An operator of plants and training halls inspects its own buildings with a mobile robot and needs a new base for it: a low, four-wheel, self-driven platform with a laser scanner for mapping. It carries instruments along corridors and paved yards, over ramps and wet floors, at 0 to 40 °C. Tyre spray and dust are normal; hose jets are not. The operator's own technicians keep the machines running, often far from a workshop. They must be able to change a wheel drive with hand tools and put it back without aligning anything.

Two people lift the base over steps and into a van. It works among people, so anyone nearby must be able to stop it, and it must then stay put on a ramp. It is charged from the operator's existing chargers for 25.6 V packs. About 200 are needed a year.

| Need | Target or limit |
|---|---|
| Payload on top | 20 kg |
| Width × length × height | at most 960 × 800 × 520 mm |
| Mass without payload | at most 70 kg |
| Speed on the level | at least 1.2 m/s |
| Ramp, loaded | climb and hold 15° |
| Turning, loaded, on dry concrete | full turn within a 1.3 m circle |
| Ground clearance | at least 50 mm |
| Running time | 2.7 h at an average of 150 W |
| Scanner's view | level, all round |
| Emergency stop | ISO 13850; survives a 250 N blow |
| Wheel drive | changed on site without alignment |
| Surroundings | wet floors, tyre spray, dust |

**Design reasoning**

**What the wheels must do**

I size everything at the limits: 70 kg of robot plus 20 kg of payload, or 883 N. The 15° ramp needs 883 × sin 15° = 229 N. On 260 mm tyres that is 229 × 0.13 / 4 = 7.4 N m a wheel.

Turning is harder. A full turn in 1.3 m rules out car-type steering. Steerable wheels would do it, but they add four pivots and drives to maintain. I fix the axles and run the two sides at different speeds. The tyres then scrub sideways. With 221 N on each wheel, friction of 0.8, a 432 mm wheelbase and a 741 mm track, each wheel needs 0.8 × 221 × 0.13 × 432/741 = 13.4 N m. Tyre wear is the price.

There is no suspension, so on uneven ground two diagonal wheels may carry everything. That puts 441 N on one tyre, with 353 N sideways. This case sizes the corners.

**Four equal drives**

One motor a side with a chain would have to give 27 N m, and the chain needs tension and cleaning. I put one gearmotor at each wheel, so a single spare fits all four corners. Each is a 24 V, 200 W motor with 0.48 N m at 4,000 rpm. Through 40:1 at 81% it gives 15.5 N m, rated at 15, with 20 N m at peak. At 100 rpm the robot does π × 0.26 × 100/60 = 1.36 m/s. A spring brake of 0.5 N m on the motor holds 20 N m at the wheel.

Two 196 mm units stand end to end on each axle line. With 86 mm at each end for the coupling, they leave 42 mm between them in a tub 606 mm wide inside.

**Keeping tyre forces out of the gearbox**

A wheel straight on the gearbox's 14 mm shaft would be simplest. The side force alone puts 353 × 0.13 = 46 N m into it, or 170 MPa before any keyway, reversing every turn. So the wheel gets its own 20 mm axle in C45, on two 6004 bearings 40 mm apart. The outer bearing sees about 2.0 kN against a static rating of 5 kN. The axle sees about 77 MPa under the outer bearing. A jaw coupling rated at 21 N m passes only torque.

The turned bearing housing is pushed through the wall from outside. Its 52 mm spigot enters a bell housing inside, whose other end centres the gearbox. Four M8 screws clamp both to the wall. Turned diameters do the aligning, and no motor bracket stands on the floor. A lip seal, an O-ring and bonded seals under the screws keep spray out.

**A tub rather than a frame**

Bolted 40 mm profiles outside the drives would bring the width to about 944 mm and leave many joints to seal. I weld a folded floor pan and two side walls from 2 mm S355. A 4 mm doubler behind each bearing housing runs down to the floor and is welded there. The chin and tail rise at 60°, and the floor lies 60 mm up, with a drain in each corner.

**Top, handles and scanner**

The deck is 2 mm 5052 over three channels. The middle one, 50 × 30 mm, carries the payload. 200 N at mid-span gives 27.7 N m on 911 mm³, or 30 MPa.

A mast would give the scanner a clear view but would catch on things. I put it on the front of two handles instead. Its beam is level at 446 mm, 16 mm above the rear handle. I size the front handle for 390 N and the rear one for 300 N. Hands close to the scanner bend the front one with 195 × 0.185 = 36 N m, or 193 MPa in its 70 × 4 mm section. With the mass centred between the axles, a full 70 kg puts about 470 N on it, or 233 MPa, still below the 355 MPa of yield. Under it a hand has 56 mm, tight in a thick glove. Its legs go through the deck to sliding cleats. The rear handle stands on inturned feet with gussets.

The scanner misses low objects, so a depth camera sits level in the front, about 0.3 m up. With 29° of view below level it sees the floor from 0.55 m.

**Supply and stopping**

Lead-acid cells for 512 Wh would weigh about 15 kg, which could break the mass limit. A lithium iron phosphate pack of 25.6 V and 20 Ah weighs 4.8 kg. Four motors at their 14 A limit, the brakes and the electronics draw 56 + 1.2 + 2.5 = 60 A for seconds, just what the main fuse is rated for.

Each fender has a stop button, and the two are wired in series, so either one stops the robot. Each has two contacts. One opens the contactor's coil circuit; the other blocks the motor bridges and brake outputs. Neither needs software. A rear button frees the brakes while it is held, so the robot can be pushed when it is switched off. It also works with a stop pressed, so on a ramp anyone holding it lets the robot roll. It needs a locked cover, which isn't in the model yet.

**Making 200 a year**

Laser and press brake make the sheet pieces without special tooling, so holes and bends carry the work: pressed-in nuts, flanges and few welds. Housings, axles and hubs are turned, with related seats cut in one chucking where concentricity matters. The recess tray for the front sockets is milled from 6061, because its floor and openings need depth. The scanner base and camera bezel are printed in PA12. Welded tubs scatter, so cover screws and studs have 0.75 mm of room all round.

**Wiring, assembly and repair**

Signal leads from the front run in ducts high on the walls, and the heavy power leads run lower. Glands seal the leads to the stops and key, and a split grommet lets the scanner's plug through the deck.

The tub is welded and coated first. Gearmotors go in from above, housings from outside. Floor units, the electronics plate, fenders, end panels, battery and wheels follow, and the complete deck closes it with eight screws. To change a drive, a technician takes off deck and wheel, draws the housing outward and lifts the gearmotor out. At the rear, the electronics plate must come out first.

**Check against the brief**

- Payload: met for a load spread over the middle channel, at 30 MPa against a yield of at least 160. A small foot between channels is to be tested. On a bare deck 20 kg would slide on the ramp once friction fell below tan 15° = 0.27, and a hard stop can ask for 1.0. So six closed M6 rivet nuts, sealed under their heads, sit in pairs on the three channels. A stop with the tyres gripping at 1.0 pushes the load with 20 × 9.81 = 196 N. With its centre 0.3 m up that is 59 N m. Over the 348 mm between the outer rows it pulls 59 / 0.348 = 170 N on two nuts, which is little for M6.
- Size: met, 864 × 711 × 458 mm.
- Mass: met on estimate. The design figure is 54 kg; adding up the pieces gives nearer 62 kg. To be weighed. Two people don't share it evenly: the front handle carries 62 × 280/411 = 42 kg. Unless the operator allows that for one person, this handle must move forward.
- Speed: met, 1.36 m/s.
- Ramp: met, 7.4 N m needed against 15 driving and 20 holding. On two diagonal wheels it is 14.9 N m plus rolling resistance, which draws on the 20 N m peak.
- Turning: met on flat ground, in a circle under 1.1 m, at 13.4 N m. If the tyres grip with a friction of 1.0, it takes 16.7 N m, which the motors give only for a short time. A spot turn on the full ramp needs about 20.4 N m, just over peak. On two diagonal wheels it needs 27 N m. In both cases the robot must turn in an arc.
- Ground clearance: met, 60 mm. The chin and nose stand ahead of the tyres, so they meet any kerb higher than about 60 mm first.
- Running time: met with a fifth of the charge in reserve, 512 × 0.8 / 150 = 2.7 h. An aged pack will fall short, and a cold one may. That stays open: the capacity at 0 °C must be measured, and the pack enlarged or replaced if it gives under 150 × 2.7 = 405 Wh. The operator's chargers must be fitted with the charge socket's five-contact plug. The charge circuit is laid out for 5 A behind a 7.5 A fuse, so their current must be known.
- Scanner's view: met with an empty deck. Loads taller than about 95 mm shade the rear. Raising the scanner to the height limit gains only 520 − 458 = 62 mm, so I ask the buyer: how tall are the instruments?
- Emergency stop: the circuit is to be tested to ISO 13850. Behind each button lies the yellow background that the standard asks for, a ring 80 mm across. A 250 N blow gives 22 N m at the fender's root, about 83 MPa over 174 mm of its length. The sheet yields at 160 MPa or more, so the fender survives; the button itself must be tested. With a single button on one side, a person on the other would have to reach 0.8 m across the deck, so each fender carries one. From the front it is 0.31 m to a button and from the rear 0.40 m, so anyone nearby can stop the robot. The second button costs one more lead and gland.
- Drive change: no alignment needed; the time is to be tested, above all at the rear.
- Surroundings: to be tested for spray and dust. The air slots and the fan grille would open 1,820 + 2,580 = 4,400 mm² to dust, so all of it lies behind filter mats, which are changed with the deck off. The fan blows in; blowing out, it would draw dust through the drains and seams. It can also draw in spray, so the test must start at the grille. The mats slow the air, and the cooling must be tested at 40 °C.

The weakest place I know is the 2 mm wall just above each doubler. With two wheels carrying everything it must spread about 30 N m over at least 130 mm of its length to stay below yield. That needs a strain measurement, and if the strain comes near yield, the doublers must reach higher up the wall.

To the buyer: please hold the release until the rear button has its locked cover and the stop circuit, the pack at 0 °C, the cooling, the protection from spray and dust and the walls above the doublers have been tested, and tell me how tall the instruments are, what current your chargers give and whether one person may lift 42 kg.

design.py (build123d, millimetres) builds the pieces and their assembly, and ends with product, the parts list, where each made piece names the folder of its shop programs. Its other words: bodies: what moves as one, the first standing still; joins: how the copies of a body hold; joints: a tree, each at 0 in the pose drawn; holds_by: the pair that keeps a setting, or hand, or load; rolls: how it runs on the floor; cables: drawn only; order: each copy with the way it comes from, and how far; show: about six seconds of the product at work; along: threaded on before the wire is fixed; carries: the load of its use; yearly: how many are made in a year; spec: the ratings, loads, sizes and flows of such a product; drives: what moves each axis; tools: tool points with their payload. Part 1 of 4:

FILE: design.py
"""Four-wheel skid-steered robot base with a laser scanner. The front is toward -y;"right" is the +x side."""

import math

from build123d import *


X, Y, Z = Vector(1, 0, 0), Vector(0, 1, 0), Vector(0, 0, 1)
LOW, HIGH = (Align.CENTER, Align.CENTER, Align.MIN), (Align.CENTER, Align.CENTER, Align.MAX)
SIDES = (1, -1)


def sin(degrees):
    return math.sin(math.radians(degrees))


def cos(degrees):
    return math.cos(math.radians(degrees))


def tan(degrees):
    return math.tan(math.radians(degrees))


# ---------------------------------------------------------------- sizes
# Sheet and holes
SHEET, STRIP, PLATE = 2, 3, 4  # covers and tub; rear bridge and fenders; front bridge and doublers. The bend radius is the thickness, where no other is given
CLEAR = {3: 3.4, 4: 4.5, 5: 5.5, 6: 6.6, 8: 9}
CLINCH = {4: (5.4, 7.9, 2), 5: (6.4, 8.7, 2), 6: (8.7, 11, 4)}  # self-clinching nuts: hole, body, height
STANDOFF_D, STANDOFF_L = 4.2, 10
COVER_HOLE, STUD_HOLE, FENDER_HOLE = 6.5, 7, 8  # for M5 screws, and for the flanges of M4 and M5 weld studs (ISO 13918 PT): each takes up 0.75 of the welded tub's scatter
GLAND_HOLE = 12.3  # M12 cable glands

# Wheels
TYRE_D, TYRE_W, TREAD_PITCHES, TREAD_DEPTH, GROOVE_W = 260, 104, 36, 4, 3.6
AXLE_Y, AXLE_Z = 216, TYRE_D / 2
WHEEL_TURN = 28
RIM_T, RIM_D, RIM_HALF, RIM_BEND = 1.5, 172, 50, 3
BEAD_D, WELL_D, WELL_H, STEP_H, FLANGE_LEAN = 152, 128, 17, 7, 15  # the bead seat is the 6 inch size
WHEEL_PCD, HUB_D, HUB_FLANGE_D, HUB_FLANGE_T, HUB_L = 70, 32, 86, 8, 31
VALVE_HOLE, VALVE_Z, VALVE_TURN = 11.5, 10, 45  # for a TR87 valve
WASHER_D, WASHER_T = 28, 5  # its screw is tightened to 8 N m
BEAD_GRIP = 0.5  # of the tyre on its seat

# Tub
TUB_X, FLOOR_Z, CHIN_Y, CHIN_ANGLE, TUB_FRONT_Z = 305, 60, -330, 60, 215
TAIL_Y, TUB_REAR_Z = 344, 160
INSIDE_X, FLOOR_TOP = TUB_X - SHEET, FLOOR_Z + SHEET
WALL_FLANGE, TAB_X = 28, 290  # inturned flanges of the side walls, and their line of screws
DOUBLER_D, DOUBLER_FLANK = 104, 20  # its flanks run down at this angle to a foot that is welded to the floor
DRAIN_D, DRAIN_X, DRAINS_Y = 6, 285, (-310, 305)  # in the floor's corners
LEDGE_L, LEDGE_W, LEDGE_H, LEDGE_Z = 44, 54, 22, 192
GLAND_Z = 215

# Front panel
NOSE_Y, CREASE_Z, PANEL_LOW_Z, PANEL_X, PANEL_R = -355, 234, 110, 336, 22
LEAN, FACET_L, FACET_TOP_X, EDGE_ANGLE, EDGE_W = 28, 100, 323, 50, 11
FACET_CLIP = (12, 2)  # the top corners drop under the deck's clipped corners
SLOT_W, SLOT_Z, SLOT_X, KNEE_X, TIP_X = 6, 178, 253, 100, 56
ROW_Z, BRIGHT_X, BLACK_X, SMALL_HOLE_X, SMALL_HOLE_D = 144, 222, 122, 299, 5
TAB_STUDS = (25, 78)  # up the sloping facet
FACET = Plane((0, NOSE_Y, CREASE_Z), X, (0, -cos(LEAN), sin(LEAN)))  # its y runs up the slope

# Recess: places are (across, up the slope)
RECESS_L, RECESS_W, RECESS_R, RECESS_AT, RECESS_DRAFT = 434, 50, 11, 71, 30
TRAY_L, TRAY_W, TRAY_AT, TRAY_T, TRAY_FLOOR, TRAY_R = 476, 68, 66, 10, 2.5, 6
TRAY_STUDS = [(-229, RECESS_AT), (229, RECESS_AT), (-75, 39), (75, 39)]
DEPTH_CAMERA_AT, BEZEL, DEPTH_CAMERA_CUT, DEPTH_CAMERA_PITCH = (-126, 82), (128, 17, 2), (102, 15), 116
DEPTH_CAMERA, CHEEK_T, CHEEK_SCREW_Z, CAMERA_TAP = (90, 10, 24), 3, -14, 6
AIM = Plane((0, -2.5, 4.4), X, (0, -sin(LEAN), cos(LEAN)))  # the camera's face in its bezel: it looks level, and sees the floor from 0.55 m on
FIELD_AT, FIELD = (-129, 63), (132, 18, 0.5)  # shallow field under the depth camera
NETWORK_AT, CAMERA_AT, MODULE = (-31, 76), (34, 75), (34, 28, 8)
SERVICE_AT, SERVICE_CUT = (0, 86), (10, 5)
BUTTONS_AT, BUTTON_D, BUTTON_HOLE = [(-7, 73), (7, 73)], 7, 7.2
CHARGE_AT, CAN_AT, SOCKET_THREAD, SOCKET_HOLE = (88, 72), (138, 72), 16, 16.2  # GX16 sockets
CHARGE_CONTACTS, CAN_CONTACTS = 5, 4  # neither plug enters the other's socket
SOCKETS_AT = [CHARGE_AT, CAN_AT]
LAMPS_AT, LAMP_D, LAMP_HOLE = [(63, 79), (63, 65), (113, 76), (162, 74)], 6, 6.2
PINHOLES_AT, PINHOLE = [(109, 62), (160, 61)], 3
ROCKER_AT, ROCKER_CUT = (192, 71), (29, 21)
UNIT_HOLE, UNIT_NOTCH = 22.3, (24.1, 3.2)  # the 22 mm panel hole of IEC 60947-5-1; the size over its notch, and the notch's width
CUTTER_R = 2  # corners of the milled cut-outs
DEVICE_DEEP = {"module": 24, "service": 16, "button": 14, "socket": 16, "lamp": 14, "rocker": 20}
RECESS = FACET.offset(TRAY_FLOOR - SHEET - TRAY_T)  # the floor that the devices stand on

# Rear panel
REAR_TOP_Z, REAR_LIP, REAR_TAB_Z, REAR_LOW_SCREWS = 326, 10, (190, 295), [(-120, 140), (120, 140)]
RELEASE_AT, RELEASE_DEEP = (200, 290), 24  # the button that frees the brakes, 16 mm
FAN_AT, FAN_S, FAN_T, FAN_PITCH, FAN_BORE = (-170, 266), 80, 25, 71.5, 76
FILTER_T, SLOT_FILTER = 5, (165, 18)  # filter mats behind the fan's grille and the front slots

# Deck
DECK_Z, DECK_X, DECK_FRONT, DECK_REAR, DECK_CLIP, SKIRT_ANGLE, SKIRT_L = 350, 321, -290, 331, 12, 50, 34.5  # the skirts lap over both end panels
DECK_SCREWS_Y = (-200, -135, 50, 285)
GASKET_W, GASKET_T, GASKET_R, GASKET_FRONT, GASKET_REAR = 22, 3, 4, -282, 322
SKIRT_GASKET = (594, 14)  # under the front and the rear skirt, squeezed by a third on the panel's top
DECK_WASHER = (5.3, 15, 2)  # DIN 7349: the deck is screwed down on these and on the cross members' tongues, which leaves the foam squeezed by a third
WALL_TOP = DECK_Z - SHEET - DECK_WASHER[2]
AERIAL_L, AERIAL_Z = 96, 13
GROMMET_AT, GROMMET_HOLE, AERIAL_AT, AERIAL_HOLE, AERIAL_DEEP = (-40, -40), 20, (-266, -62), 6.5, 12  # a USB-A plug passes the grommet's hole
BLANK_AT = (147, -31)  # a spare hole, shut by an M3 screw
PAYLOAD_X, PAYLOAD_Y, RIVET_NUT = 150, (-94, 50, 254), (9, 13, 1.5, 18)  # fixing points over the three cross members; the nut's body, its head, the head's height and the length under it

# Bridges (handles)
FRONT_BRIDGE_Y, FRONT_BRIDGE_Z, FRONT_BRIDGE_X, FRONT_BRIDGE_W = -131, 410, 247, 70
REAR_BRIDGE_Y, REAR_BRIDGE_Z, REAR_BRIDGE_X, REAR_BRIDGE_W = 280, 430, 223, 80
SHOULDER, SHOULDER_R, FOOT_L, FOOT_BOLT_X, BOLT_Y = 21, 8, 49, 195, 23
GUSSET_L, GUSSET_H = 40, 50
MEMBER_SCREW_X, REAR_MEMBER_SCREW = 200, (258, 305)
LEG_END_Z, LEG_BOLT_Z, LEG_X, LEG_ROOM = 298, 311, FRONT_BRIDGE_X - PLATE / 2, 1  # the front legs go through the deck, with this room all round
LEG_SEAL, LEG_SEAL_GRIP, LEG_WINDOW = (15, 80), 0.8, (18, 82)  # a foam collar round each leg, in a window of the cross member
CLEAT_L, CLEAT_STUD_X, CLEAT_SLIDE = 35, 222, 3  # the cleats slide to meet the legs before their nuts are tightened
MEMBERS = {"front": (FRONT_BRIDGE_Y, 100, 20), "middle": (DECK_SCREWS_Y[2], 50, 30), "rear": (REAR_BRIDGE_Y, 78, 20)}  # channels under the deck: place, width, height
MEMBER_X, TONGUE_X, TONGUE_W = TUB_X - WALL_FLANGE, 297, 40  # their tongues lie on the walls, under the deck's screws
GASKET_NOTCH = (TONGUE_X - TAB_X + 0.5, TONGUE_W + 1)  # round each tongue: its end from the line of screws, and its width

# Scanner
SCANNER_Y, SCANNER_D, SCANNER_H, HEAD_D, HEAD_TOP_D, HEAD_H = -116, 114, 27, 107, 102, 20
WINDOW_L, WINDOW_H, WINDOW_TURN, SCANNER_LEAD_TURN = 80, 10, 30, -10
BASE_H, BASE_WALL, BASE_CHAMFER, BASE_LEAD_TURN, BASE_LEAD_Z = 32, 2.5, 4, -25, -11
SCANNER_PCD, PAD_D, BASE_SEAT, LEAD_HOLE, ADAPTER = 76, SCANNER_D - 3, 9, 6, (36, 30, 24)
SCANNER_TAP = 10
SCANNER_LEAD, TIE_AT, TIE_ALONG = 4.5, (-55, -212, 402), (-7, -6, -3)

# Fenders
FENDER_X, FENDER_Z, FENDER_SLOPE, FENDER_FRONT, FENDER_REAR = 432, 278, 25, -272, 297
LIP_Y, LIP_TOP, LIP_LOW, LIP_H = 10, 368, 240, 41
FENDER_TAIL = [(420, 262), (385, 319), (340, FENDER_REAR)]
TIP_ROOT_X, TIP_ANGLE, TIP_ALONG, TIP_OUT = 338, 38, 28, 53
FENDER_FLANGE_Z, FENDER_STUD_Z, FENDER_STUDS_Y = 272, 317, (-250, -150, -80, -10, 100, 260)
SWITCH_X, STOP_Y, KEY_Y, KEY_STUDS = 384, -45, 36, 24
STOP_COLLAR, STOP_TRAVEL, STOP_H, STOP_D, KEY_COLLAR, KEY_H = 13, 4, 33, 50, 11, 34
BARREL_D, BARREL_L, NUT_H, STOP_DEEP, KEY_DEEP = 22, 15, 6, 47, 46
STOP_RING = (42.4, 80, 1)  # the yellow background, round the stop's collar
ROOT_Z = FENDER_Z + (FENDER_X - TUB_X) * tan(FENDER_SLOPE)
GLANDS_Y = (STOP_Y, KEY_Y - KEY_STUDS / 2, KEY_Y + KEY_STUDS / 2)
GLANDS = [(1, y) for y in GLANDS_Y] + [(-1, STOP_Y)]  # side and place

# Drive corner, along the axle and outward from the face of the housing's flange
HOUSING_X = TUB_X
BEARING_D, BEARING_OD, BEARING_W, BEARING_SPAN, INNER_BEARING = 20, 42, 12, 40, -14  # 6004: shaft k6, bore H7
OUTER_BEARING = INNER_BEARING + BEARING_SPAN
COLLAR = OUTER_BEARING + BEARING_W
SPIGOT_D, SPIGOT_L, FLANGE_D, FLANGE_T, HOUSING_D, HOUSING_L, HOUSING_PCD = 52, 20, 100, 10, 54, 48, 75
O_RING_D, O_RING_CORD, O_GROOVE_W, O_GROOVE_DEEP = 88, 3, 4, 2.25  # outside the screws: squeezed 25%, the groove 79% full
BONDED_SEAL = (8.7, 14, 1)  # under the head of each M8 screw
WEB_D, WEB_T, SEAL_D, SEAL_OD, SEAL_W = 37, 2, 25, 40, 7  # lip seal 25 x 40 x 7, DIN 3760
BORE_CLIP, SHAFT_CLIP = (44.5, 1.85, 1.75), (19, 1.3, 1.2)  # groove, its width, ring: DIN 472 42 and DIN 471 20
HUB_AT, AXLE_IN, AXLE_STEP, DRIVE_END_D, PLAY = 56, -43, -17.5, 19, 0.02
AXLE_OUT, WHEEL_AT = HUB_AT + HUB_L - 0.5, HUB_AT + HUB_FLANGE_T + RIM_T
BEARING_SEAT, HUB_SEAT, DRIVE_SEAT = BEARING_D + 0.01, BEARING_D - PLAY, DRIVE_END_D - PLAY  # k6 for the bearings; hub and coupling slide on
END_TAP, END_DRILL = 19, 24
KEY_W, KEY_SEAT, HUB_KEYWAY, HUB_KEY, DRIVE_KEY = 6, 3.5, 2.8, (71, 22), (-30, 20)  # DIN 6885; keys as (middle, length)
COUPLING_AT, COUPLING_D, COUPLING_L, COUPLING_HUB, COUPLING_BOSS, JAW_FLANGE = -84, 40, 66, 25, 32, 5  # size 19, with steel hubs
SET_SCREW_AT, SET_SCREW_L = 10, 6
JAW_ROOM = COUPLING_L - 2 * COUPLING_HUB
MOTOR_AT, GEARBOX_S, GEARBOX_FLANGE, GEARBOX_L, MOTOR_D, MOTOR_L, BRAKE_D, BRAKE_L, ENCODER_D, ENCODER_L = -88, 60, 8, 62, 60, 95, 46, 25, 44, 14
LEVER_TURN, LEVER_R = 25, 60  # the brake's hand lever
PILOT_D, MOTOR_PCD, SHAFT_D, SHAFT_L, MOTOR_KEY = 50, 70, 14, 35, (17, 25)  # the 60 mm servo flange
PLUG_R = 36  # tops of the gearmotor's sockets, from its axis
MOTOR_PLUGS = {"motor": 13 - GEARBOX_L - MOTOR_L, "brake": -GEARBOX_L - MOTOR_L - BRAKE_L / 2, "encoder": -GEARBOX_L - MOTOR_L - BRAKE_L - ENCODER_L / 2}
DOUBLER_AT = INSIDE_X - PLATE - HOUSING_X
BELL_L, BELL_WAIST, BELL_ROOT, REGISTER_L = DOUBLER_AT - MOTOR_AT, 58, 2, 15  # the bell housing centres the gearbox's pilot on the bearing housing's spigot, both in H7 bores
BELL_WALL_FLANGE, BELL_MOTOR_FLANGE = (92, 14), (82, 10)
SPIGOT_SEAT, PILOT_SEAT = SPIGOT_D - 2 * PLAY, PILOT_D - 2 * PLAY

# Supply and electronics
BATTERY, POST_X, POST_Y, POST_H, PAD_T, PAD_FITTED = (250, 170, 115), 95, 55, 12, 6, 4
BATTERY_Z = FLOOR_TOP + SHEET + PAD_FITTED
BATTERY_TRAY_X, BATTERY_LIP, BATTERY_STUD_X, BATTERY_STUD_Y, STRAP_W = 160, 26, 146, 60, 40
MAIN_FUSE_AT, MAIN_FUSE, FUSE_POSTS = (215, KEY_Y + KEY_STUDS / 2 + 23), (30, 70, 30), 46
FUSE_BLOCK_AT, FUSE_BLOCK = (205, -64), (80, 110, 33)
FUSE_BLOCK_POSTS = {"plus": (0, 40), "minus": (0, -40), "drive": (-31, 40), "converter": (-31, 20), "controller": (-31, 0), "right minus": (-31, -20), "left minus": (-31, -40),
                    "key": (31, 40), "switched": (31, 20), "release": (31, 0), "charge": (31, -40)}
CONTACTOR_AT, CONTACTOR_D, CONTACTOR_H, CONTACTOR_POSTS = (0, -135), 50, 60, 30
DRIVE_FUSE_X, RESISTOR_AT, RESISTOR = 108, (180, 283), (90, 40, 20)  # one of each for either side
EAR, EAR_T = 9, 3  # from a unit's end to its screw
SHELF_X, SHELF_Y, SHELF_W, SHELF_LIP, MOUNT_X, MOUNT_Y, MOUNT_D, MOUNT_H = 272, 220, 190, 14, 262, 70, 15, 15
SHELF_Z = LEDGE_Z + MOUNT_H + SHEET
COMPUTER_AT, COMPUTER, PORT_Z = (-170, 222), (115, 111, 45), 20
COMPUTER_PORTS = {"scanner": -45, "depth camera": -30, "network": -15, "service": 0, "camera": 15, "host": 30, "supply": 45}
CONVERTER_AT, CONVERTER, CONVERTER_PORTS = (180, 245), (74, 74, 32), {"out": -15, "in": 15}
RECEIVER_AT, RECEIVER = (-60, 292), (46, 26, 15)
DUCT_Y, DUCT_Z, DUCT = -50, 255, (30, 280, 30)
BOARD_T = 1.6
CONTROLLER_AT, CONTROLLER = (20, 215), (140, 100)
CONTROLLER_HOLES = [(x, y) for x in (-64, 0, 64) for y in (-44, 44)]
CONTROLLER_PLUGS = {"left driver": (-43, -43), "left front encoder": (-15, -43), "right front encoder": (15, -43), "right driver": (43, -43),
                    "left rear encoder": (-15, 43), "right rear encoder": (15, 43), "receiver": (-36, 43), "fan": (34, 43), "supply": (50, 43),
                    "panel": (-63, 18), "host": (-63, -14), "left stop": (-63, -29), "can": (63, -27), "stop": (63, -6), "coil": (63, 11), "charger": (63, 24)}
DRIVER_Z, DRIVER = 140, (130, 116)
DRIVER_HOLES = [(x, y) for x in (-42, 42) for y in (-34, 34)]
DRIVER_PLUGS = {"supply": (0, 29), "signal": (-16, -33), "motor a": (-56, -6), "motor b": (56, -6), "brake a": (-56, -26), "brake b": (56, -26),
                "resistor": (45, 49), "release": (-58, 50)}
SUPPLY_PINS = 7.2


def pair(x, y):
    return [(side * x, y) for side in SIDES]


def four(x, y):
    return pair(x, y) + pair(x, -y)


def ring(pcd, start=0):
    return [(pcd / 2 * cos(start + a), pcd / 2 * sin(start + a)) for a in (0, 90, 180, 270)]


def moved(points, by):
    return [(x + by[0], y + by[1]) for x, y in points]


BATTERY_STUDS, STRAP_STUDS = four(BATTERY_STUD_X, BATTERY_STUD_Y), pair(BATTERY_STUD_X, 0)
MAIN_FUSE_EARS = [(0, side * (MAIN_FUSE[1] / 2 + EAR)) for side in SIDES]
FUSE_BLOCK_EARS = [(0, side * (FUSE_BLOCK[1] / 2 + EAR)) for side in SIDES]
CONTACTOR_EARS = pair(CONTACTOR_D / 2 + EAR, 0)
COMPUTER_EARS, CONVERTER_EARS = four(COMPUTER[0] / 2 + EAR, 38), pair(CONVERTER[0] / 2 + EAR, 0)
DRIVE_FUSES, RESISTORS, RESISTOR_EARS = pair(DRIVE_FUSE_X, CONTACTOR_AT[1]), pair(*RESISTOR_AT), pair(RESISTOR[0] / 2 + EAR, 0)
POWER_STUDS = moved(MAIN_FUSE_EARS, MAIN_FUSE_AT) + moved(FUSE_BLOCK_EARS, FUSE_BLOCK_AT) + moved(CONTACTOR_EARS, CONTACTOR_AT)
POWER_STUDS += [(x + along, y) for x, y in DRIVE_FUSES for _, along in MAIN_FUSE_EARS] + [place for at in RESISTORS for place in moved(RESISTOR_EARS, at)]
SHELF_NUTS = moved(COMPUTER_EARS, COMPUTER_AT) + moved(CONVERTER_EARS, CONVERTER_AT)
MOUNTS = moved(four(MOUNT_X, MOUNT_Y), (0, SHELF_Y))
FRONT_SCREWS = pair(BRIGHT_X, ROW_Z) + pair(BLACK_X, ROW_Z)
REAR_SCREWS = REAR_LOW_SCREWS + [place for z in REAR_TAB_Z for place in pair(TAB_X, z)]
FAN_SCREWS = moved(four(FAN_PITCH / 2, FAN_PITCH / 2), FAN_AT)
DECK_SCREWS = [(side * TAB_X, y) for side in SIDES for y in DECK_SCREWS_Y]
PAYLOAD_NUTS = [place for y in PAYLOAD_Y for place in pair(PAYLOAD_X, y)]
FOOT_SCREWS = moved(four(FOOT_BOLT_X, BOLT_Y), (0, REAR_BRIDGE_Y))
MEMBER_SCREWS = pair(MEMBER_SCREW_X, FRONT_BRIDGE_Y) + pair(*REAR_MEMBER_SCREW)
CLEAT_STUDS = moved(four(CLEAT_STUD_X, BOLT_Y), (0, FRONT_BRIDGE_Y))
FACET_STUDS = [(side * TAB_X, up) for side in SIDES for up in TAB_STUDS]


# ---------------------------------------------------------------- sheet metal
def setback(angle, t=SHEET, r=None):
    """From the corner of two outer faces to where the bend begins."""
    return ((r or t) + t) * tan(angle / 2)


def fold(face, a, b, angle, t=SHEET, r=None):
    """Adds a bend along the edge a to b, which runs clockwise round a facet; the metal lies under the facet's plane, and a positive angle bends it down.
    Gives the plane of the next facet: x along the edge from its middle, y away from the bend."""
    start, end, up = face.from_local_coords(a), face.from_local_coords(b), face.z_dir
    along, r = (end - start).normalized(), r or t
    axis = Axis(start - up * (r + t), -along) if angle > 0 else Axis(start + up * r, along)
    revolve(Face(Wire.make_polygon([start, end, end - up * t, start - up * t])), axis, abs(angle))
    middle = axis.position + ((start + end) / 2 - axis.position).rotate(Axis((0, 0, 0), axis.direction), abs(angle))
    return Plane(middle, along, up.rotate(Axis((0, 0, 0), axis.direction), abs(angle)))


def flange(face, width, length, t=SHEET, corner=0):
    """Adds a rectangular facet that starts at a bend."""
    with BuildSketch(face) as flat:
        Rectangle(width, length, align=(Align.CENTER, Align.MIN))
        if corner:
            fillet(flat.vertices().group_by(Axis.Y)[-1], corner)
    extrude(flat.sketch, amount=t, dir=-face.z_dir)


def onward(face, width, length, angle, t=SHEET, r=None):
    """A rectangular facet and the bend at its far edge."""
    flange(face, width, length, t)
    return fold(face, (-width / 2, length), (width / 2, length), angle, t, r)


def spots(face, points, origin=(0, 0, 0)):
    """Where points of the robot lie on a facet of a piece that stands at origin."""
    return [tuple(face.to_local_coords(Vector(p) - Vector(origin)))[:2] for p in points]


def pierce(face, places, d, t=SHEET):
    """Round holes through one facet."""
    with BuildSketch(face) as holes:
        with Locations(*places):
            Circle(d / 2)
    extrude(holes.sketch, amount=t, dir=-face.z_dir, mode=Mode.SUBTRACT)


def turned(profile, mode=Mode.ADD):
    """Adds the body of a (radius, height) outline about z."""
    revolve(Face(Wire.make_polygon([(r, 0, z) for r, z in profile])), Axis.Z, mode=mode)


UNDERSIDE = Plane((0, 0, 0), X, -Z)
BEND = setback(90)
CHIN_RISE = (CHIN_Y - NOSE_Y - SHEET) * tan(CHIN_ANGLE)
TAIL_FOOT_Y = TAIL_Y - CHIN_RISE / tan(CHIN_ANGLE)
PAN_AT, DECK_AT, PANEL_AT = Vector(0, 0, FLOOR_Z), Vector(0, 0, DECK_Z), FACET.origin


# ---------------------------------------------------------------- tub
def make_floor_pan():
    width, first, second = 2 * INSIDE_X, setback(CHIN_ANGLE), setback(90 - CHIN_ANGLE)
    slope = CHIN_RISE / sin(CHIN_ANGLE) - first - second
    front, rear = -CHIN_Y - first, -TAIL_FOOT_Y + first  # seen from below
    on_floor = lambda places: [(x, -y) for x, y in places]
    with BuildPart() as pan:
        with BuildSketch(UNDERSIDE):
            with Locations((0, (front + rear) / 2)):
                Rectangle(width, front - rear)
        extrude(amount=-SHEET)
        pierce(UNDERSIDE, on_floor(BATTERY_STUDS + STRAP_STUDS), 6)
        pierce(UNDERSIDE, on_floor(POWER_STUDS), 4)
        pierce(UNDERSIDE, on_floor([place for y in DRAINS_Y for place in pair(DRAIN_X, y)]), DRAIN_D)
        chin = fold(UNDERSIDE, (-INSIDE_X, front), (INSIDE_X, front), CHIN_ANGLE)
        nose = onward(chin, width, slope, 90 - CHIN_ANGLE)
        flange(nose, width, TUB_FRONT_Z - FLOOR_Z - CHIN_RISE - second)
        pierce(nose, spots(nose, [(x, 0, z) for x, z in FRONT_SCREWS], PAN_AT), CLINCH[5][0])
        with BuildSketch(nose):  # air outlets behind the panel's slots
            with Locations(*spots(nose, [(x, 0, z) for x, z in pair((SLOT_X + KNEE_X) / 2, SLOT_Z)], PAN_AT)):
                SlotOverall(SLOT_X - KNEE_X, SLOT_W)
        extrude(amount=-SHEET, mode=Mode.SUBTRACT)
        heel = fold(UNDERSIDE, (INSIDE_X, rear), (-INSIDE_X, rear), CHIN_ANGLE)
        tail = onward(heel, width, slope, 90 - CHIN_ANGLE)
        flange(tail, width, TUB_REAR_Z - FLOOR_Z - CHIN_RISE - second)
        pierce(tail, spots(tail, [(x, 0, z) for x, z in REAR_LOW_SCREWS], PAN_AT), CLINCH[5][0])
    return pan.part


def relieved(place, start, end):
    """A wall's edge where a tab is bent from it, with a relief at each end; place(along, back) gives a point so far behind the tab's outer face."""
    gap, deep = math.copysign(SHEET, end - start), BEND + SHEET
    return [place(*p) for p in ((start - gap, 0.5), (start - gap, deep), (start, deep), (start, BEND), (end, BEND), (end, deep), (end + gap, deep), (end + gap, 0.5))]


def side_wall(glands):
    """The wall on the +x side, with its origin on the ground under its outer face."""
    at, web, top, knee = (TUB_X, 0, 0), Plane.YZ, WALL_TOP - BEND, FLOOR_Z + CHIN_RISE
    slope = lambda up, back: tuple(FACET.from_local_coords((0, up, -SHEET - back)))[1:]
    rear = lambda z, back: (TAIL_Y - back, z)
    front_tab, rear_tab = (TAB_STUDS[1] + 12, TAB_STUDS[0] - 12), (REAR_TAB_Z[0] - 15, REAR_TAB_Z[1] + 15)
    with BuildPart() as wall:
        with BuildSketch(web):
            Polygon((CHIN_Y, FLOOR_Z), (TAIL_FOOT_Y, FLOOR_Z), (TAIL_Y, knee), (TAIL_Y, TUB_REAR_Z), *relieved(rear, *rear_tab), rear(REAR_TOP_Z, 0.5), (GASKET_REAR + 6, top),
                    (GASKET_FRONT - 6, top), slope(FACET_L - 1, 0.5), *relieved(slope, *front_tab), slope(1, 0.5), (NOSE_Y + SHEET, CREASE_Z - 3), (NOSE_Y + SHEET, knee), align=None)
        extrude(amount=-SHEET)
        for y in (-AXLE_Y, AXLE_Y):
            pierce(web, [(y, AXLE_Z)], SPIGOT_D + 0.4)
            pierce(web, moved(ring(HOUSING_PCD, 45), (y, AXLE_Z)), CLEAR[8])
        pierce(web, [(y, FENDER_STUD_Z) for y in FENDER_STUDS_Y], FENDER_HOLE)
        pierce(web, moved(DRIVER_HOLES, (0, DRIVER_Z)), STANDOFF_D)
        if glands:
            pierce(web, [(y, GLAND_Z) for y in glands], GLAND_HOLE)
        shelf = fold(web, (GASKET_FRONT, top), (GASKET_REAR, top), 90)
        flange(shelf, GASKET_REAR - GASKET_FRONT, WALL_FLANGE - BEND, corner=4)
        pierce(shelf, spots(shelf, [(TAB_X, y, 0) for y in DECK_SCREWS_Y], at), CLINCH[5][0])
        high, low = front_tab
        tab = fold(web, slope(low, BEND), slope(high, BEND), 90)
        flange(tab, high - low, WALL_FLANGE - BEND, corner=4)
        pierce(tab, spots(tab, [FACET.from_local_coords((TAB_X, up)) for up in TAB_STUDS], at), STUD_HOLE)
        low, high = rear_tab
        tab = fold(web, rear(high, BEND), rear(low, BEND), 90)
        flange(tab, high - low, WALL_FLANGE - BEND, corner=4)
        pierce(tab, spots(tab, [(TAB_X, 0, z) for z in REAR_TAB_Z], at), CLINCH[5][0])
    return wall.part


def make_right_wall():
    return side_wall(GLANDS_Y)


def make_left_wall():
    with BuildPart() as wall:
        add(mirror(side_wall((STOP_Y,)), Plane.YZ, mode=Mode.PRIVATE))
    return wall.part


def make_doubler():  # x is up
    r, drop = DOUBLER_D / 2, AXLE_Z - FLOOR_TOP
    flank = [(-r * sin(DOUBLER_FLANK), r * cos(DOUBLER_FLANK)), (-drop, (r - drop * sin(DOUBLER_FLANK)) / cos(DOUBLER_FLANK))]
    with BuildPart() as doubler:
        with BuildSketch():
            with BuildLine():
                foot = Polyline(*flank, *[(x, -y) for x, y in flank[::-1]])
                ThreePointArc(foot @ 1, (r, 0), foot @ 0)
            make_face()
            Circle((SPIGOT_D + 0.4) / 2, mode=Mode.SUBTRACT)
            with PolarLocations(HOUSING_PCD / 2, 4, 45):
                Circle(CLEAR[8] / 2, mode=Mode.SUBTRACT)
        extrude(amount=PLATE)
    return doubler.part


def make_ledge():  # an angle on the wall, which lies at x = 0
    with BuildPart() as ledge:
        with BuildSketch() as flat:
            with Locations((-BEND, 0)):
                Rectangle(LEDGE_W - BEND, LEDGE_L, align=(Align.MAX, Align.CENTER))
            fillet(flat.vertices().group_by(Axis.X)[0], 5)
        extrude(amount=-SHEET)
        pierce(Plane.XY, [(MOUNT_X - INSIDE_X, 0)], CLINCH[4][0])
        flange(fold(Plane.XY, (-BEND, LEDGE_L / 2), (-BEND, -LEDGE_L / 2), -90), LEDGE_L, LEDGE_H - SHEET, corner=4)
    return ledge.part


# ---------------------------------------------------------------- covers
def dog_leg(side):
    """The outline of one slot in the front panel, with the crease as its origin."""
    knee, drop = (side * KNEE_X, SLOT_Z - CREASE_Z), SLOT_Z - ROW_Z + 1
    with BuildSketch(mode=Mode.PRIVATE) as slot:
        for end in ((side * SLOT_X, knee[1]), (side * TIP_X, knee[1] - drop)):
            SlotCenterPoint(((knee[0] + end[0]) / 2, (knee[1] + end[1]) / 2), end, SLOT_W)
    return slot.sketch


def make_front_panel():
    upright, back = Plane.XZ, setback(LEAN)
    in_row = lambda places: [(x, z - CREASE_Z) for x, z in places]
    with BuildPart() as panel:
        with BuildSketch(upright) as flat:
            with Locations((0, -back)):
                Rectangle(2 * PANEL_X, CREASE_Z - PANEL_LOW_Z - back, align=(Align.CENTER, Align.MAX))
            fillet(flat.vertices().group_by(Axis.Y)[0], PANEL_R)
            add([dog_leg(side) for side in SIDES], mode=Mode.SUBTRACT)
        extrude(amount=-SHEET)
        pierce(upright, in_row(FRONT_SCREWS), COVER_HOLE)
        pierce(upright, in_row(pair(SMALL_HOLE_X, ROW_Z - 3)), SMALL_HOLE_D)
        facet = fold(upright, (-PANEL_X, -back), (PANEL_X, -back), LEAN)
        on_facet = lambda places: moved(places, (0, -back))
        low, high, top = Vector(PANEL_X - 3, 4), Vector(FACET_TOP_X, FACET_L - back - FACET_CLIP[1]), (FACET_TOP_X - FACET_CLIP[0], FACET_L - back)
        with BuildSketch(facet):
            Polygon((-PANEL_X, 0), (PANEL_X, 0), (PANEL_X, 1), low, high, *pair(*top), (-high.X, high.Y), (-low.X, low.Y), (-PANEL_X, 1), align=None)
            with Locations(*on_facet([(0, RECESS_AT)])):
                RectangleRounded(RECESS_L, RECESS_W, RECESS_R, mode=Mode.SUBTRACT)
        extrude(amount=-SHEET)
        low += (high - low).normalized() * 3
        for a, b in ((high, low), (Vector(-low.X, low.Y), Vector(-high.X, high.Y))):  # the edges turn back
            flange(fold(facet, a, b, EDGE_ANGLE), (high - low).length, EDGE_W, corner=3)
    return panel.part


def make_rear_panel():  # its outer face looks along +y
    outside = Plane((0, 0, 0), -X, Y)
    seen = lambda places: [(-x, z) for x, z in places]
    top, half = REAR_TOP_Z - setback(90 - SKIRT_ANGLE), SKIRT_GASKET[0] / 2
    with BuildPart() as panel:
        with BuildSketch(outside):
            with Locations((0, (top + PANEL_LOW_Z) / 2)):
                RectangleRounded(2 * TUB_X, top - PANEL_LOW_Z, TUB_X - half)
            for row in range(-4, 5):  # the fan's grille
                with Locations(*seen([(FAN_AT[0], FAN_AT[1] + 8 * row)])):
                    SlotOverall(round(math.sqrt(FAN_BORE**2 - (16 * row) ** 2)) - 4, 5, mode=Mode.SUBTRACT)
        extrude(amount=-SHEET)
        pierce(outside, seen(REAR_SCREWS), COVER_HOLE)
        pierce(outside, seen(FAN_SCREWS), CLEAR[4])
        pierce(outside, seen([RELEASE_AT]), SOCKET_HOLE)
        flange(fold(outside, (-half, top), (half, top), 90 - SKIRT_ANGLE), 2 * half, REAR_LIP, corner=3)  # lies parallel to the deck's skirt
    return panel.part


def make_recess_tray():  # lies on the back of the panel's facet, z = 0; y as on the facet
    depth, floor = TRAY_T - TRAY_FLOOR, Plane.XY.offset(TRAY_FLOOR - TRAY_T)
    with BuildPart() as tray:
        with BuildSketch():
            with Locations((0, TRAY_AT)):
                RectangleRounded(TRAY_L, TRAY_W, TRAY_R)
        extrude(amount=-TRAY_T)
        with BuildSketch():
            with Locations((0, RECESS_AT)):
                RectangleRounded(RECESS_L, RECESS_W, RECESS_R)
        extrude(amount=-depth, taper=RECESS_DRAFT, mode=Mode.SUBTRACT)
        with BuildSketch(floor):
            with Locations(FIELD_AT):
                RectangleRounded(*FIELD[:2], 3)
        extrude(amount=-FIELD[2], mode=Mode.SUBTRACT)
        with BuildSketch(floor):
            for place, size in tray_cutouts():
                with Locations(place):
                    RectangleRounded(*size, CUTTER_R)
        extrude(amount=-TRAY_FLOOR, mode=Mode.SUBTRACT)
        for d, places in tray_holes().items():
            pierce(floor, places, d, TRAY_FLOOR)
        pierce(Plane.XY, TRAY_STUDS, STUD_HOLE, TRAY_T)
    return tray.part


def tray_cutouts():
    return [(DEPTH_CAMERA_AT, DEPTH_CAMERA_CUT), (SERVICE_AT, SERVICE_CUT), (ROCKER_AT, ROCKER_CUT)]


def tray_holes():
    return {PINHOLE: PINHOLES_AT, CLEAR[3]: moved(pair(DEPTH_CAMERA_PITCH / 2, 0), DEPTH_CAMERA_AT), LAMP_HOLE: LAMPS_AT, BUTTON_HOLE: BUTTONS_AT,
            SOCKET_HOLE: SOCKETS_AT, UNIT_HOLE: [NETWORK_AT, CAMERA_AT]}


def make_deck():  # the skirt's mitres stay open as fine seams
    back, gap = setback(SKIRT_ANGLE), 0.3
    x, front, rear, clip = DECK_X - back, DECK_FRONT + back, DECK_REAR - back, DECK_CLIP
    corners = [Vector(p) for p in ((-x + clip, front), (-x, front + clip), (-x, rear - clip), (-x + clip, rear), (x - clip, rear), (x, rear - clip), (x, front + clip), (x - clip, front))]
    length = SKIRT_L - back
    mitre = [((SHEET * sin(SKIRT_ANGLE) + down * cos(SKIRT_ANGLE)) * tan(22.5) + gap / 2, down) for down in (SHEET, length)]
    with BuildPart() as deck:
        with BuildSketch():
            Polygon(*corners[::-1], align=None)
            with Locations(*pair(LEG_X, FRONT_BRIDGE_Y)):  # for the front bridge's legs
                RectangleRounded(PLATE + 2 * LEG_ROOM, FRONT_BRIDGE_W + 2 * LEG_ROOM + 1, 2, mode=Mode.SUBTRACT)
        extrude(amount=-SHEET)
        for a, b in zip(corners, corners[1:] + corners[:1]):
            short, half = (b - a).normalized() * gap, (b - a).length / 2 - gap
            with BuildSketch(fold(Plane.XY, a + short, b - short, SKIRT_ANGLE)):
                Polygon((-half, 0), (half, 0), *[(half + x, y) for x, y in mitre], *[(-half - x, y) for x, y in mitre[::-1]], align=None)
            extrude(amount=-SHEET)
        pierce(Plane.XY, DECK_SCREWS, COVER_HOLE)
        pierce(Plane.XY, FOOT_SCREWS, CLEAR[6])
        pierce(Plane.XY, MEMBER_SCREWS, CLEAR[4])
        pierce(Plane.XY, [BLANK_AT], CLEAR[3])
        pierce(Plane.XY, PAYLOAD_NUTS, RIVET_NUT[0])
        pierce(Plane.XY, [GROMMET_AT], GROMMET_HOLE)
        pierce(Plane.XY, [AERIAL_AT], AERIAL_HOLE)
    return deck.part


def make_deck_gasket():  # +x is outward, so the left one lies the other way up
    with BuildPart() as gasket:
        with BuildSketch():
            with Locations((0, (GASKET_FRONT + GASKET_REAR) / 2)):
                RectangleRounded(GASKET_W, GASKET_REAR - GASKET_FRONT, GASKET_R)
            with Locations((0, DECK_SCREWS_Y[0])):
                Circle(DECK_WASHER[1] / 2, mode=Mode.SUBTRACT)
            with Locations(*[(GASKET_NOTCH[0], y) for y, _, _ in MEMBERS.values()]):
                RectangleRounded(2 * GASKET_W, GASKET_NOTCH[1], GASKET_R, align=(Align.MAX, Align.CENTER), mode=Mode.SUBTRACT)
        extrude(amount=GASKET_T)
    return gasket.part


def make_skirt_gasket():
    with BuildPart() as gasket:
        with BuildSketch():
            RectangleRounded(*SKIRT_GASKET, GASKET_R, align=(Align.CENTER, Align.MIN))
        extrude(amount=GASKET_T)
    return gasket.part


def make_leg_seal():
    with BuildPart() as seal:
        with BuildSketch():
            RectangleRounded(*LEG_SEAL, 3)
            Rectangle(PLATE - 2 * LEG_SEAL_GRIP, FRONT_BRIDGE_W - 2 * LEG_SEAL_GRIP, mode=Mode.SUBTRACT)
        extrude(amount=SHEET)
    return seal.part


def make_slot_filter():
    with BuildPart() as mat:
        with BuildSketch():
            RectangleRounded(*SLOT_FILTER, 3)
        extrude(amount=FILTER_T)
    return mat.part


def make_camera_bezel():  # lies on the recess's floor; its hood and cheeks hold the depth camera level
    long, high, deep = DEPTH_CAMERA
    with BuildPart() as bezel:
        with Locations(AIM):
            Box(long + 12, high + 3, 9, align=HIGH)
        split(bisect_by=Plane.XY)
        with BuildSketch():
            RectangleRounded(*BEZEL[:2], 2)
            with Locations(*pair(DEPTH_CAMERA_PITCH / 2, 0)):
                Circle(CLEAR[3] / 2, mode=Mode.SUBTRACT)
        extrude(amount=BEZEL[2])
        with Locations(AIM):
            Box(long + 0.6, high + 0.6, 2 * deep, mode=Mode.SUBTRACT)
            with Locations(*[(x, y, -1) for x, y in pair((long + CHEEK_T) / 2, 0)]):
                Box(CHEEK_T, high - 1, 3.5 - CHEEK_SCREW_Z, align=HIGH)
            with Locations(Location((0, 0, CHEEK_SCREW_Z), (0, 90, 0))):
                Cylinder(CLEAR[3] / 2, BEZEL[0], mode=Mode.SUBTRACT)
    return bezel.part


def fender(switches):
    """The fender on the +x side; its origin is where the slope meets the wall."""
    slope = Plane((0, 0, 0), (cos(FENDER_SLOPE), 0, -sin(FENDER_SLOPE)), (sin(FENDER_SLOPE), 0, cos(FENDER_SLOPE)))
    down = lambda x: (x - TUB_X) / cos(FENDER_SLOPE)
    root, brim = setback(90 + FENDER_SLOPE, STRIP), down(FENDER_X) - setback(90 - FENDER_SLOPE, STRIP)
    lip_front, lip_rear = LIP_Y - LIP_TOP / 2, LIP_Y + LIP_TOP / 2
    crease = Vector(down(TIP_ROOT_X), FENDER_FRONT), Vector(brim, lip_front - 4)
    with BuildPart() as part:
        with BuildSketch(slope) as flat:
            tail = [(down(x), y) for x, y in FENDER_TAIL]
            Polygon((root, FENDER_FRONT), *crease, (brim, lip_rear + 4), *tail, (root, FENDER_REAR), align=None)
            fillet([flat.vertices().sort_by_distance(p)[0] for p in tail[:2]], 12)
        extrude(amount=-STRIP)
        if switches:
            with BuildSketch(slope):
                with Locations(*[(down(SWITCH_X), y) for y in switches]):
                    Circle(UNIT_HOLE / 2)
                    Rectangle(UNIT_NOTCH[0] - UNIT_HOLE / 2, UNIT_NOTCH[1], align=(Align.MIN, Align.CENTER))  # against turning
            extrude(amount=-STRIP, mode=Mode.SUBTRACT)
        wall = fold(slope, (root, FENDER_FRONT), (root, FENDER_REAR), 90 + FENDER_SLOPE, STRIP)
        flange(wall, FENDER_REAR - FENDER_FRONT, ROOT_Z - root - FENDER_FLANGE_Z, STRIP, corner=4)
        deep = LIP_H - setback(90 - FENDER_SLOPE, STRIP)
        with BuildSketch(fold(slope, (brim, lip_rear), (brim, lip_front), 90 - FENDER_SLOPE, STRIP)) as flat:
            Polygon((-LIP_TOP / 2, 0), (LIP_TOP / 2, 0), (LIP_LOW / 2, deep), (-LIP_LOW / 2, deep), align=None)
            fillet(flat.vertices().group_by(Axis.Y)[-1], 3)
        extrude(amount=-STRIP)
        half = (crease[1] - crease[0]).length / 2
        with BuildSketch(fold(slope, crease[1], crease[0], TIP_ANGLE, STRIP)) as flat:
            Polygon((-half, 0), (half, 0), (half - 8, TIP_OUT / 2), (half - TIP_ALONG, TIP_OUT), align=None)
            fillet(flat.vertices().sort_by(Axis.Y)[-2:], 14)
        extrude(amount=-STRIP)
    return part.part


def make_right_fender():
    return fender((STOP_Y, KEY_Y))


def make_left_fender():
    with BuildPart() as part:
        add(mirror(fender((STOP_Y,)), Plane.YZ, mode=Mode.PRIVATE))
    return part.part


# ---------------------------------------------------------------- bridges
def shoulder(side, x, width, t):
    """Bends one end of a bridge down over its chamfered shoulder; gives the plane of the leg."""
    back = setback(45, t, SHOULDER_R)
    edge = side * (x - SHOULDER - back)
    chamfered = fold(Plane.XY, (edge, side * width / 2), (edge, -side * width / 2), 45, t, SHOULDER_R)
    return onward(chamfered, width, SHOULDER / sin(45) - 2 * back, 45, t, SHOULDER_R)


def make_front_bridge():
    at, bent = (0, FRONT_BRIDGE_Y, FRONT_BRIDGE_Z), SHOULDER + setback(45, PLATE, SHOULDER_R)
    with BuildPart() as bridge:
        with BuildSketch():
            Rectangle(2 * (FRONT_BRIDGE_X - bent), FRONT_BRIDGE_W)
            with Locations((0, SCANNER_Y - FRONT_BRIDGE_Y)):  # the scanner's pad
                Circle(PAD_D / 2)
                with PolarLocations(SCANNER_PCD / 2, 4, 45):
                    Circle(CLEAR[4] / 2, mode=Mode.SUBTRACT)
        extrude(amount=-PLATE)
        for side in SIDES:
            leg = shoulder(side, FRONT_BRIDGE_X, FRONT_BRIDGE_W, PLATE)
            flange(leg, FRONT_BRIDGE_W, FRONT_BRIDGE_Z - bent - LEG_END_Z, PLATE, corner=5)
            pierce(leg, spots(leg, [(0, FRONT_BRIDGE_Y + y, LEG_BOLT_Z) for y in (-BOLT_Y, BOLT_Y)], at), CLEAR[6], PLATE)
    return bridge.part


def make_rear_bridge():
    at, back, bent = (0, REAR_BRIDGE_Y, REAR_BRIDGE_Z), setback(90, STRIP), SHOULDER + setback(45, STRIP, SHOULDER_R)
    with BuildPart() as bridge:
        with BuildSketch():
            Rectangle(2 * (REAR_BRIDGE_X - bent), REAR_BRIDGE_W)
        extrude(amount=-STRIP)
        for side in SIDES:
            leg = shoulder(side, REAR_BRIDGE_X, REAR_BRIDGE_W, STRIP)
            foot = onward(leg, REAR_BRIDGE_W, REAR_BRIDGE_Z - DECK_Z - bent - back, 90, STRIP)
            flange(foot, REAR_BRIDGE_W, FOOT_L - back, STRIP, corner=3)
            pierce(foot, spots(foot, [(x, y, 0) for x, y in FOOT_SCREWS if x * side > 0], at), CLINCH[6][0], STRIP)
    return bridge.part


def make_gusset():  # its square corner, clipped for the bend, lies at the origin
    with BuildPart() as gusset:
        with BuildSketch():
            Polygon((5, 0), (GUSSET_L, 0), (GUSSET_L, 3), (3, GUSSET_H - 3), (0, GUSSET_H - 3), (0, 5), align=None)
        extrude(amount=STRIP / 2, both=True)
    return gusset.part


def channel(y, width, height):
    """Adds the web, the tongues and the two downturned sides of a cross member."""
    edge, half = width / 2 - BEND, MEMBER_X - 3
    with BuildSketch() as web:
        Rectangle(2 * MEMBER_X, 2 * edge)
        RectangleRounded(2 * TONGUE_X, TONGUE_W, 4)
    extrude(web.sketch, amount=-SHEET)
    pierce(Plane.XY, [(x, at - y) for x, at in DECK_SCREWS if abs(at - y) < TONGUE_W / 2], COVER_HOLE)
    pierce(Plane.XY, [(x, at - y) for x, at in PAYLOAD_NUTS if abs(at - y) < width / 2], RIVET_NUT[0])
    for side in SIDES:
        flange(fold(Plane.XY, (-side * half, side * edge), (side * half, side * edge), 90), 2 * half, height - BEND, corner=4)


def make_front_cross_member():
    with BuildPart() as member:
        channel(*MEMBERS["front"])
        with BuildSketch():
            with Locations(*pair(LEG_X, 0)):
                RectangleRounded(*LEG_WINDOW, 3)
        extrude(amount=-SHEET, mode=Mode.SUBTRACT)
        pierce(Plane.XY, pair(MEMBER_SCREW_X, 0), CLINCH[4][0])
        pierce(Plane.XY, four(CLEAT_STUD_X, BOLT_Y), 6)
    return member.part


def make_middle_cross_member():  # under the payload
    with BuildPart() as member:
        channel(*MEMBERS["middle"])
    return member.part


def make_rear_cross_member():
    with BuildPart() as member:
        channel(*MEMBERS["rear"])
        pierce(Plane.XY, four(FOOT_BOLT_X, BOLT_Y), CLEAR[6])
        pierce(Plane.XY, moved(pair(*REAR_MEMBER_SCREW), (0, -REAR_BRIDGE_Y)), CLINCH[4][0])
    return member.part


def make_cleat():  # an angle under the front cross member, against the leg's inner face at x = 0
    at, back = (FRONT_BRIDGE_X - PLATE, 0, WALL_TOP), setback(90, STRIP)
    with BuildPart() as cleat:
        with BuildSketch() as flat:
            with Locations((-back, 0)):
                Rectangle(CLEAT_L - back, FRONT_BRIDGE_W, align=(Align.MAX, Align.CENTER))
            fillet(flat.vertices().group_by(Axis.X)[0], 5)
            with Locations(*[(CLEAT_STUD_X - at[0], y) for y in (-BOLT_Y, BOLT_Y)]):
                SlotCenterToCenter(CLEAT_SLIDE, CLEAR[6], mode=Mode.SUBTRACT)
        extrude(amount=-STRIP)
        tab = fold(Plane.XY, (-back, FRONT_BRIDGE_W / 2), (-back, -FRONT_BRIDGE_W / 2), 90, STRIP)
        flange(tab, FRONT_BRIDGE_W, WALL_TOP - back - LEG_END_Z, STRIP, corner=5)
        pierce(tab, spots(tab, [(0, y, LEG_BOLT_Z) for y in (-BOLT_Y, BOLT_Y)], at), CLINCH[6][0], STRIP)
    return cleat.part

def make_scanner_base():  # a cup that hangs under the bridge, its rim at z = 0
    inside, floor = SCANNER_D / 2 - BASE_WALL, BASE_WALL - BASE_H
    with BuildPart() as cup:
        Cylinder(SCANNER_D / 2, BASE_H, align=HIGH)
        chamfer(cup.edges().group_by(Axis.Z)[0], BASE_CHAMFER, BASE_CHAMFER / 2)
        turned([(0, 0), (inside, 0), (inside, floor + BASE_CHAMFER / 2), (inside - BASE_CHAMFER / 2, floor), (0, floor)], Mode.SUBTRACT)
        with PolarLocations(SCANNER_PCD / 2, 4, 45):  # screw bosses
            Cylinder(7, BASE_H - 1, align=HIGH)
            Cylinder(CLEAR[4] / 2, BASE_H, align=HIGH, mode=Mode.SUBTRACT)
            with Locations((0, 0, -BASE_SEAT)):
                Cylinder(4.5, BASE_H, align=HIGH, mode=Mode.SUBTRACT)
        with Locations((0, SCANNER_PCD / 2)):  # drain
            Cylinder(2, BASE_H, align=HIGH, mode=Mode.SUBTRACT)
        for turn in (BASE_LEAD_TURN, 180):  # notches for the scanner's lead and the USB lead
            with BuildSketch(Plane.XZ.rotated((0, 0, turn)).offset(PAD_D / 2 - 6)):
                with Locations((0, BASE_LEAD_Z)):
                    Circle(LEAD_HOLE / 2)
                    Rectangle(LEAD_HOLE - 2, -BASE_LEAD_Z, align=(Align.CENTER, Align.MIN))
            extrude(amount=12, mode=Mode.SUBTRACT)
    return cup.part


# ---------------------------------------------------------------- drive corner: z runs outward along the axle, x up
def housing_outside():
    """(radius, place) from the spigot's end to the seal's end."""
    return [(SPIGOT_SEAT / 2 - 1, -SPIGOT_L), (SPIGOT_SEAT / 2, 1 - SPIGOT_L), (SPIGOT_SEAT / 2, 0), (FLANGE_D / 2 - 0.5, 0), (FLANGE_D / 2, 0.5), (FLANGE_D / 2, FLANGE_T - 1),
            (FLANGE_D / 2 - 1, FLANGE_T), (HOUSING_D / 2 + 3, FLANGE_T), (HOUSING_D / 2, FLANGE_T + 3), (HOUSING_D / 2, HOUSING_L - 1), (HOUSING_D / 2 - 1, HOUSING_L)]


def make_bearing_housing():
    bore, groove, seat = BEARING_OD / 2, BORE_CLIP[0] / 2, COLLAR + WEB_T
    with BuildPart() as housing:
        turned(housing_outside() + [(SEAL_OD / 2 + 0.3, HOUSING_L), (SEAL_OD / 2, HOUSING_L - 0.9), (SEAL_OD / 2, seat), (WEB_D / 2, seat), (WEB_D / 2, COLLAR), (bore, COLLAR),
                                    (bore, INNER_BEARING), (groove, INNER_BEARING), (groove, INNER_BEARING - BORE_CLIP[1]), (bore, INNER_BEARING - BORE_CLIP[1]), (bore, 0.5 - SPIGOT_L), (bore + 0.5, -SPIGOT_L)])
        with PolarLocations(HOUSING_PCD / 2, 4, 45):
            Cylinder(CLEAR[8] / 2, FLANGE_T, align=LOW, mode=Mode.SUBTRACT)
        with BuildSketch():  # the O-ring's groove
            Circle((O_RING_D + O_RING_CORD + O_GROOVE_W) / 2)
            Circle((O_RING_D + O_RING_CORD - O_GROOVE_W) / 2, mode=Mode.SUBTRACT)
        extrude(amount=O_GROOVE_DEEP, mode=Mode.SUBTRACT)
    return housing.part


def keyseat(middle, length, d, width=KEY_W, depth=KEY_SEAT):
    """Cuts a closed keyway into the +x side of a shaft."""
    with BuildSketch(Plane((d / 2 - depth, 0, middle), Z, X)) as seat:
        SlotOverall(length, width)
    extrude(seat.sketch, amount=depth, dir=X, mode=Mode.SUBTRACT)


def make_axle():
    drive, seat, hub, collar, groove = DRIVE_SEAT / 2, BEARING_SEAT / 2, HUB_SEAT / 2, SEAL_D / 2, SHAFT_CLIP[0] / 2
    with BuildPart() as axle:
        turned([(0, AXLE_IN), (drive - 1, AXLE_IN), (drive, AXLE_IN + 1), (drive, AXLE_STEP - 0.5), (seat, AXLE_STEP), (seat, INNER_BEARING - SHAFT_CLIP[1]), (groove, INNER_BEARING - SHAFT_CLIP[1]),
                (groove, INNER_BEARING), (seat, INNER_BEARING), (seat, COLLAR), (collar - 0.5, COLLAR), (collar, COLLAR + 1.5), (collar, HUB_AT - 0.5), (collar - 0.5, HUB_AT), (hub, HUB_AT),
                (hub, AXLE_OUT - 1), (hub - 1, AXLE_OUT), (4, AXLE_OUT), (4, AXLE_OUT - END_TAP), (3.4, AXLE_OUT - END_TAP), (3.4, AXLE_OUT - END_DRILL), (0, AXLE_OUT - END_DRILL - 3.4 / tan(70))])
        keyseat(*HUB_KEY, BEARING_D)
        keyseat(*DRIVE_KEY, DRIVE_END_D)
    return axle.part


SPACER_L = BEARING_SPAN - BEARING_W
INNER_SPACER, OUTER_SPACER = (BEARING_D + 0.2, SEAL_D), (WEB_D, BEARING_OD - 0.2)  # bore, outside


def spacer(bore, outside):
    with BuildPart() as sleeve:
        Cylinder(outside / 2, SPACER_L, align=LOW)
        Cylinder(bore / 2, SPACER_L, align=LOW, mode=Mode.SUBTRACT)
        chamfer(sleeve.edges().filter_by(GeomType.CIRCLE).group_by(SortBy.RADIUS)[-1], 0.3)
    return sleeve.part


def make_inner_spacer():
    return spacer(*INNER_SPACER)


def make_outer_spacer():
    return spacer(*OUTER_SPACER)


def make_hub():
    bore, boss, rim = BEARING_D / 2, HUB_D / 2, HUB_FLANGE_D / 2
    with BuildPart() as hub:
        turned([(bore + 0.6, 0), (rim - 0.5, 0), (rim, 0.5), (rim, HUB_FLANGE_T - 0.5), (rim - 0.5, HUB_FLANGE_T), (boss, HUB_FLANGE_T), (boss, HUB_L - 1), (boss - 1, HUB_L),
                (bore + 0.6, HUB_L), (bore, HUB_L - 0.6), (bore, 0.6)])
        Box(bore + HUB_KEYWAY, KEY_W, HUB_L, align=(Align.MIN, Align.CENTER, Align.MIN), mode=Mode.SUBTRACT)
        with PolarLocations(WHEEL_PCD / 2, 4):
            Cylinder(4, HUB_FLANGE_T, align=LOW, mode=Mode.SUBTRACT)  # M8
    return hub.part


def make_end_washer():
    with BuildPart() as washer:
        Cylinder(WASHER_D / 2, WASHER_T, align=LOW)
        Cylinder(CLEAR[8] / 2, WASHER_T, align=LOW, mode=Mode.SUBTRACT)
    return washer.part


def bell_bore():
    """(radius, place) from the register's mouth to the motor's face."""
    register, pilot = SPIGOT_D / 2, PILOT_D / 2
    return [(register + 0.5, BELL_L), (register, BELL_L - 0.5), (register, BELL_L - REGISTER_L), (pilot, BELL_L - REGISTER_L - 1), (pilot, 0.5), (pilot + 0.5, 0)]


def make_bell_housing():  # the gearbox's face lies on z = 0
    motor, wall, waist, low, high = BELL_MOTOR_FLANGE[0] / 2, BELL_WALL_FLANGE[0] / 2, BELL_WAIST / 2, BELL_MOTOR_FLANGE[1], BELL_L - BELL_WALL_FLANGE[1]
    with BuildPart() as bell:
        turned([(motor - 0.5, 0), (motor, 0.5), (motor, low), (waist + BELL_ROOT, low), (waist, low + BELL_ROOT), (waist, high - BELL_ROOT), (waist + BELL_ROOT, high), (wall, high),
                (wall, BELL_L - 0.5), (wall - 0.5, BELL_L)] + bell_bore())
        with PolarLocations(MOTOR_PCD / 2, 4, 45):
            Cylinder(2.5, low, align=LOW, mode=Mode.SUBTRACT)  # M5
        with Locations((0, 0, high)):
            with PolarLocations(HOUSING_PCD / 2, 4, 45):
                Cylinder(4, BELL_L - high, align=LOW, mode=Mode.SUBTRACT)  # M8
    return bell.part


# ---------------------------------------------------------------- battery holder and electronics
def make_battery_tray():
    edge = BATTERY[1] / 2 + 1 - SHEET
    with BuildPart() as tray:
        with BuildSketch(UNDERSIDE):
            Rectangle(2 * BATTERY_TRAY_X, 2 * edge)
            with GridLocations(110, 0, 2, 1):
                RectangleRounded(80, 110, 12, mode=Mode.SUBTRACT)
        extrude(amount=-SHEET)
        pierce(UNDERSIDE, BATTERY_STUDS + STRAP_STUDS, CLEAR[6])
        for side in SIDES:
            flange(fold(UNDERSIDE, (-side * BATTERY[0] / 2, side * edge), (side * BATTERY[0] / 2, side * edge), 90), BATTERY[0], BATTERY_LIP - BEND, corner=8)
    return tray.part


def make_battery_pad():
    with BuildPart() as pad:
        with BuildSketch():
            RectangleRounded(BATTERY[0] - 10, BATTERY[1] - 10, 8)
            with GridLocations(110, 0, 2, 1):
                RectangleRounded(80, 110, 12, mode=Mode.SUBTRACT)
        extrude(amount=PAD_T)
    return pad.part


def make_battery_strap():  # its origin is on its top face
    edge, drop = BATTERY[0] / 2 + 0.5 - SHEET, BATTERY[2] + PAD_FITTED
    with BuildPart() as strap:
        with BuildSketch():
            Rectangle(2 * edge, STRAP_W)
        extrude(amount=-SHEET)
        for side in SIDES:
            leg = fold(Plane.XY, (side * edge, side * STRAP_W / 2), (side * edge, -side * STRAP_W / 2), 90)
            foot = onward(leg, STRAP_W, drop - BEND - SHEET, -90)
            flange(foot, STRAP_W, BATTERY_TRAY_X - edge - BEND - SHEET, corner=6)
            pierce(foot, spots(foot, [(side * BATTERY_STUD_X, 0, 0)]), CLEAR[6])
    return strap.part


def make_electronics_plate():
    edge, here = SHELF_W / 2 - BEND, lambda places: moved(places, (0, -SHELF_Y))
    with BuildPart() as plate:
        with BuildSketch():
            Rectangle(2 * SHELF_X, 2 * edge)
        extrude(amount=-SHEET)
        pierce(Plane.XY, here(MOUNTS), CLEAR[4])
        pierce(Plane.XY, here(SHELF_NUTS), CLINCH[4][0])
        pierce(Plane.XY, here(moved(CONTROLLER_HOLES, CONTROLLER_AT)), STANDOFF_D)
        for side in SIDES:
            flange(fold(Plane.XY, (-side * SHELF_X, side * edge), (side * SHELF_X, side * edge), 90), 2 * SHELF_X, SHELF_LIP - BEND, corner=3)
    return plate.part


def bare_board(size, holes):
    with BuildPart() as board:
        with BuildSketch():
            Rectangle(*size)
            with Locations(*holes):
                Circle(1.6, mode=Mode.SUBTRACT)
        extrude(amount=BOARD_T)
    return board.part


def make_controller_board():
    return bare_board(CONTROLLER, CONTROLLER_HOLES)


def make_driver_board():
    return bare_board(DRIVER, DRIVER_HOLES)
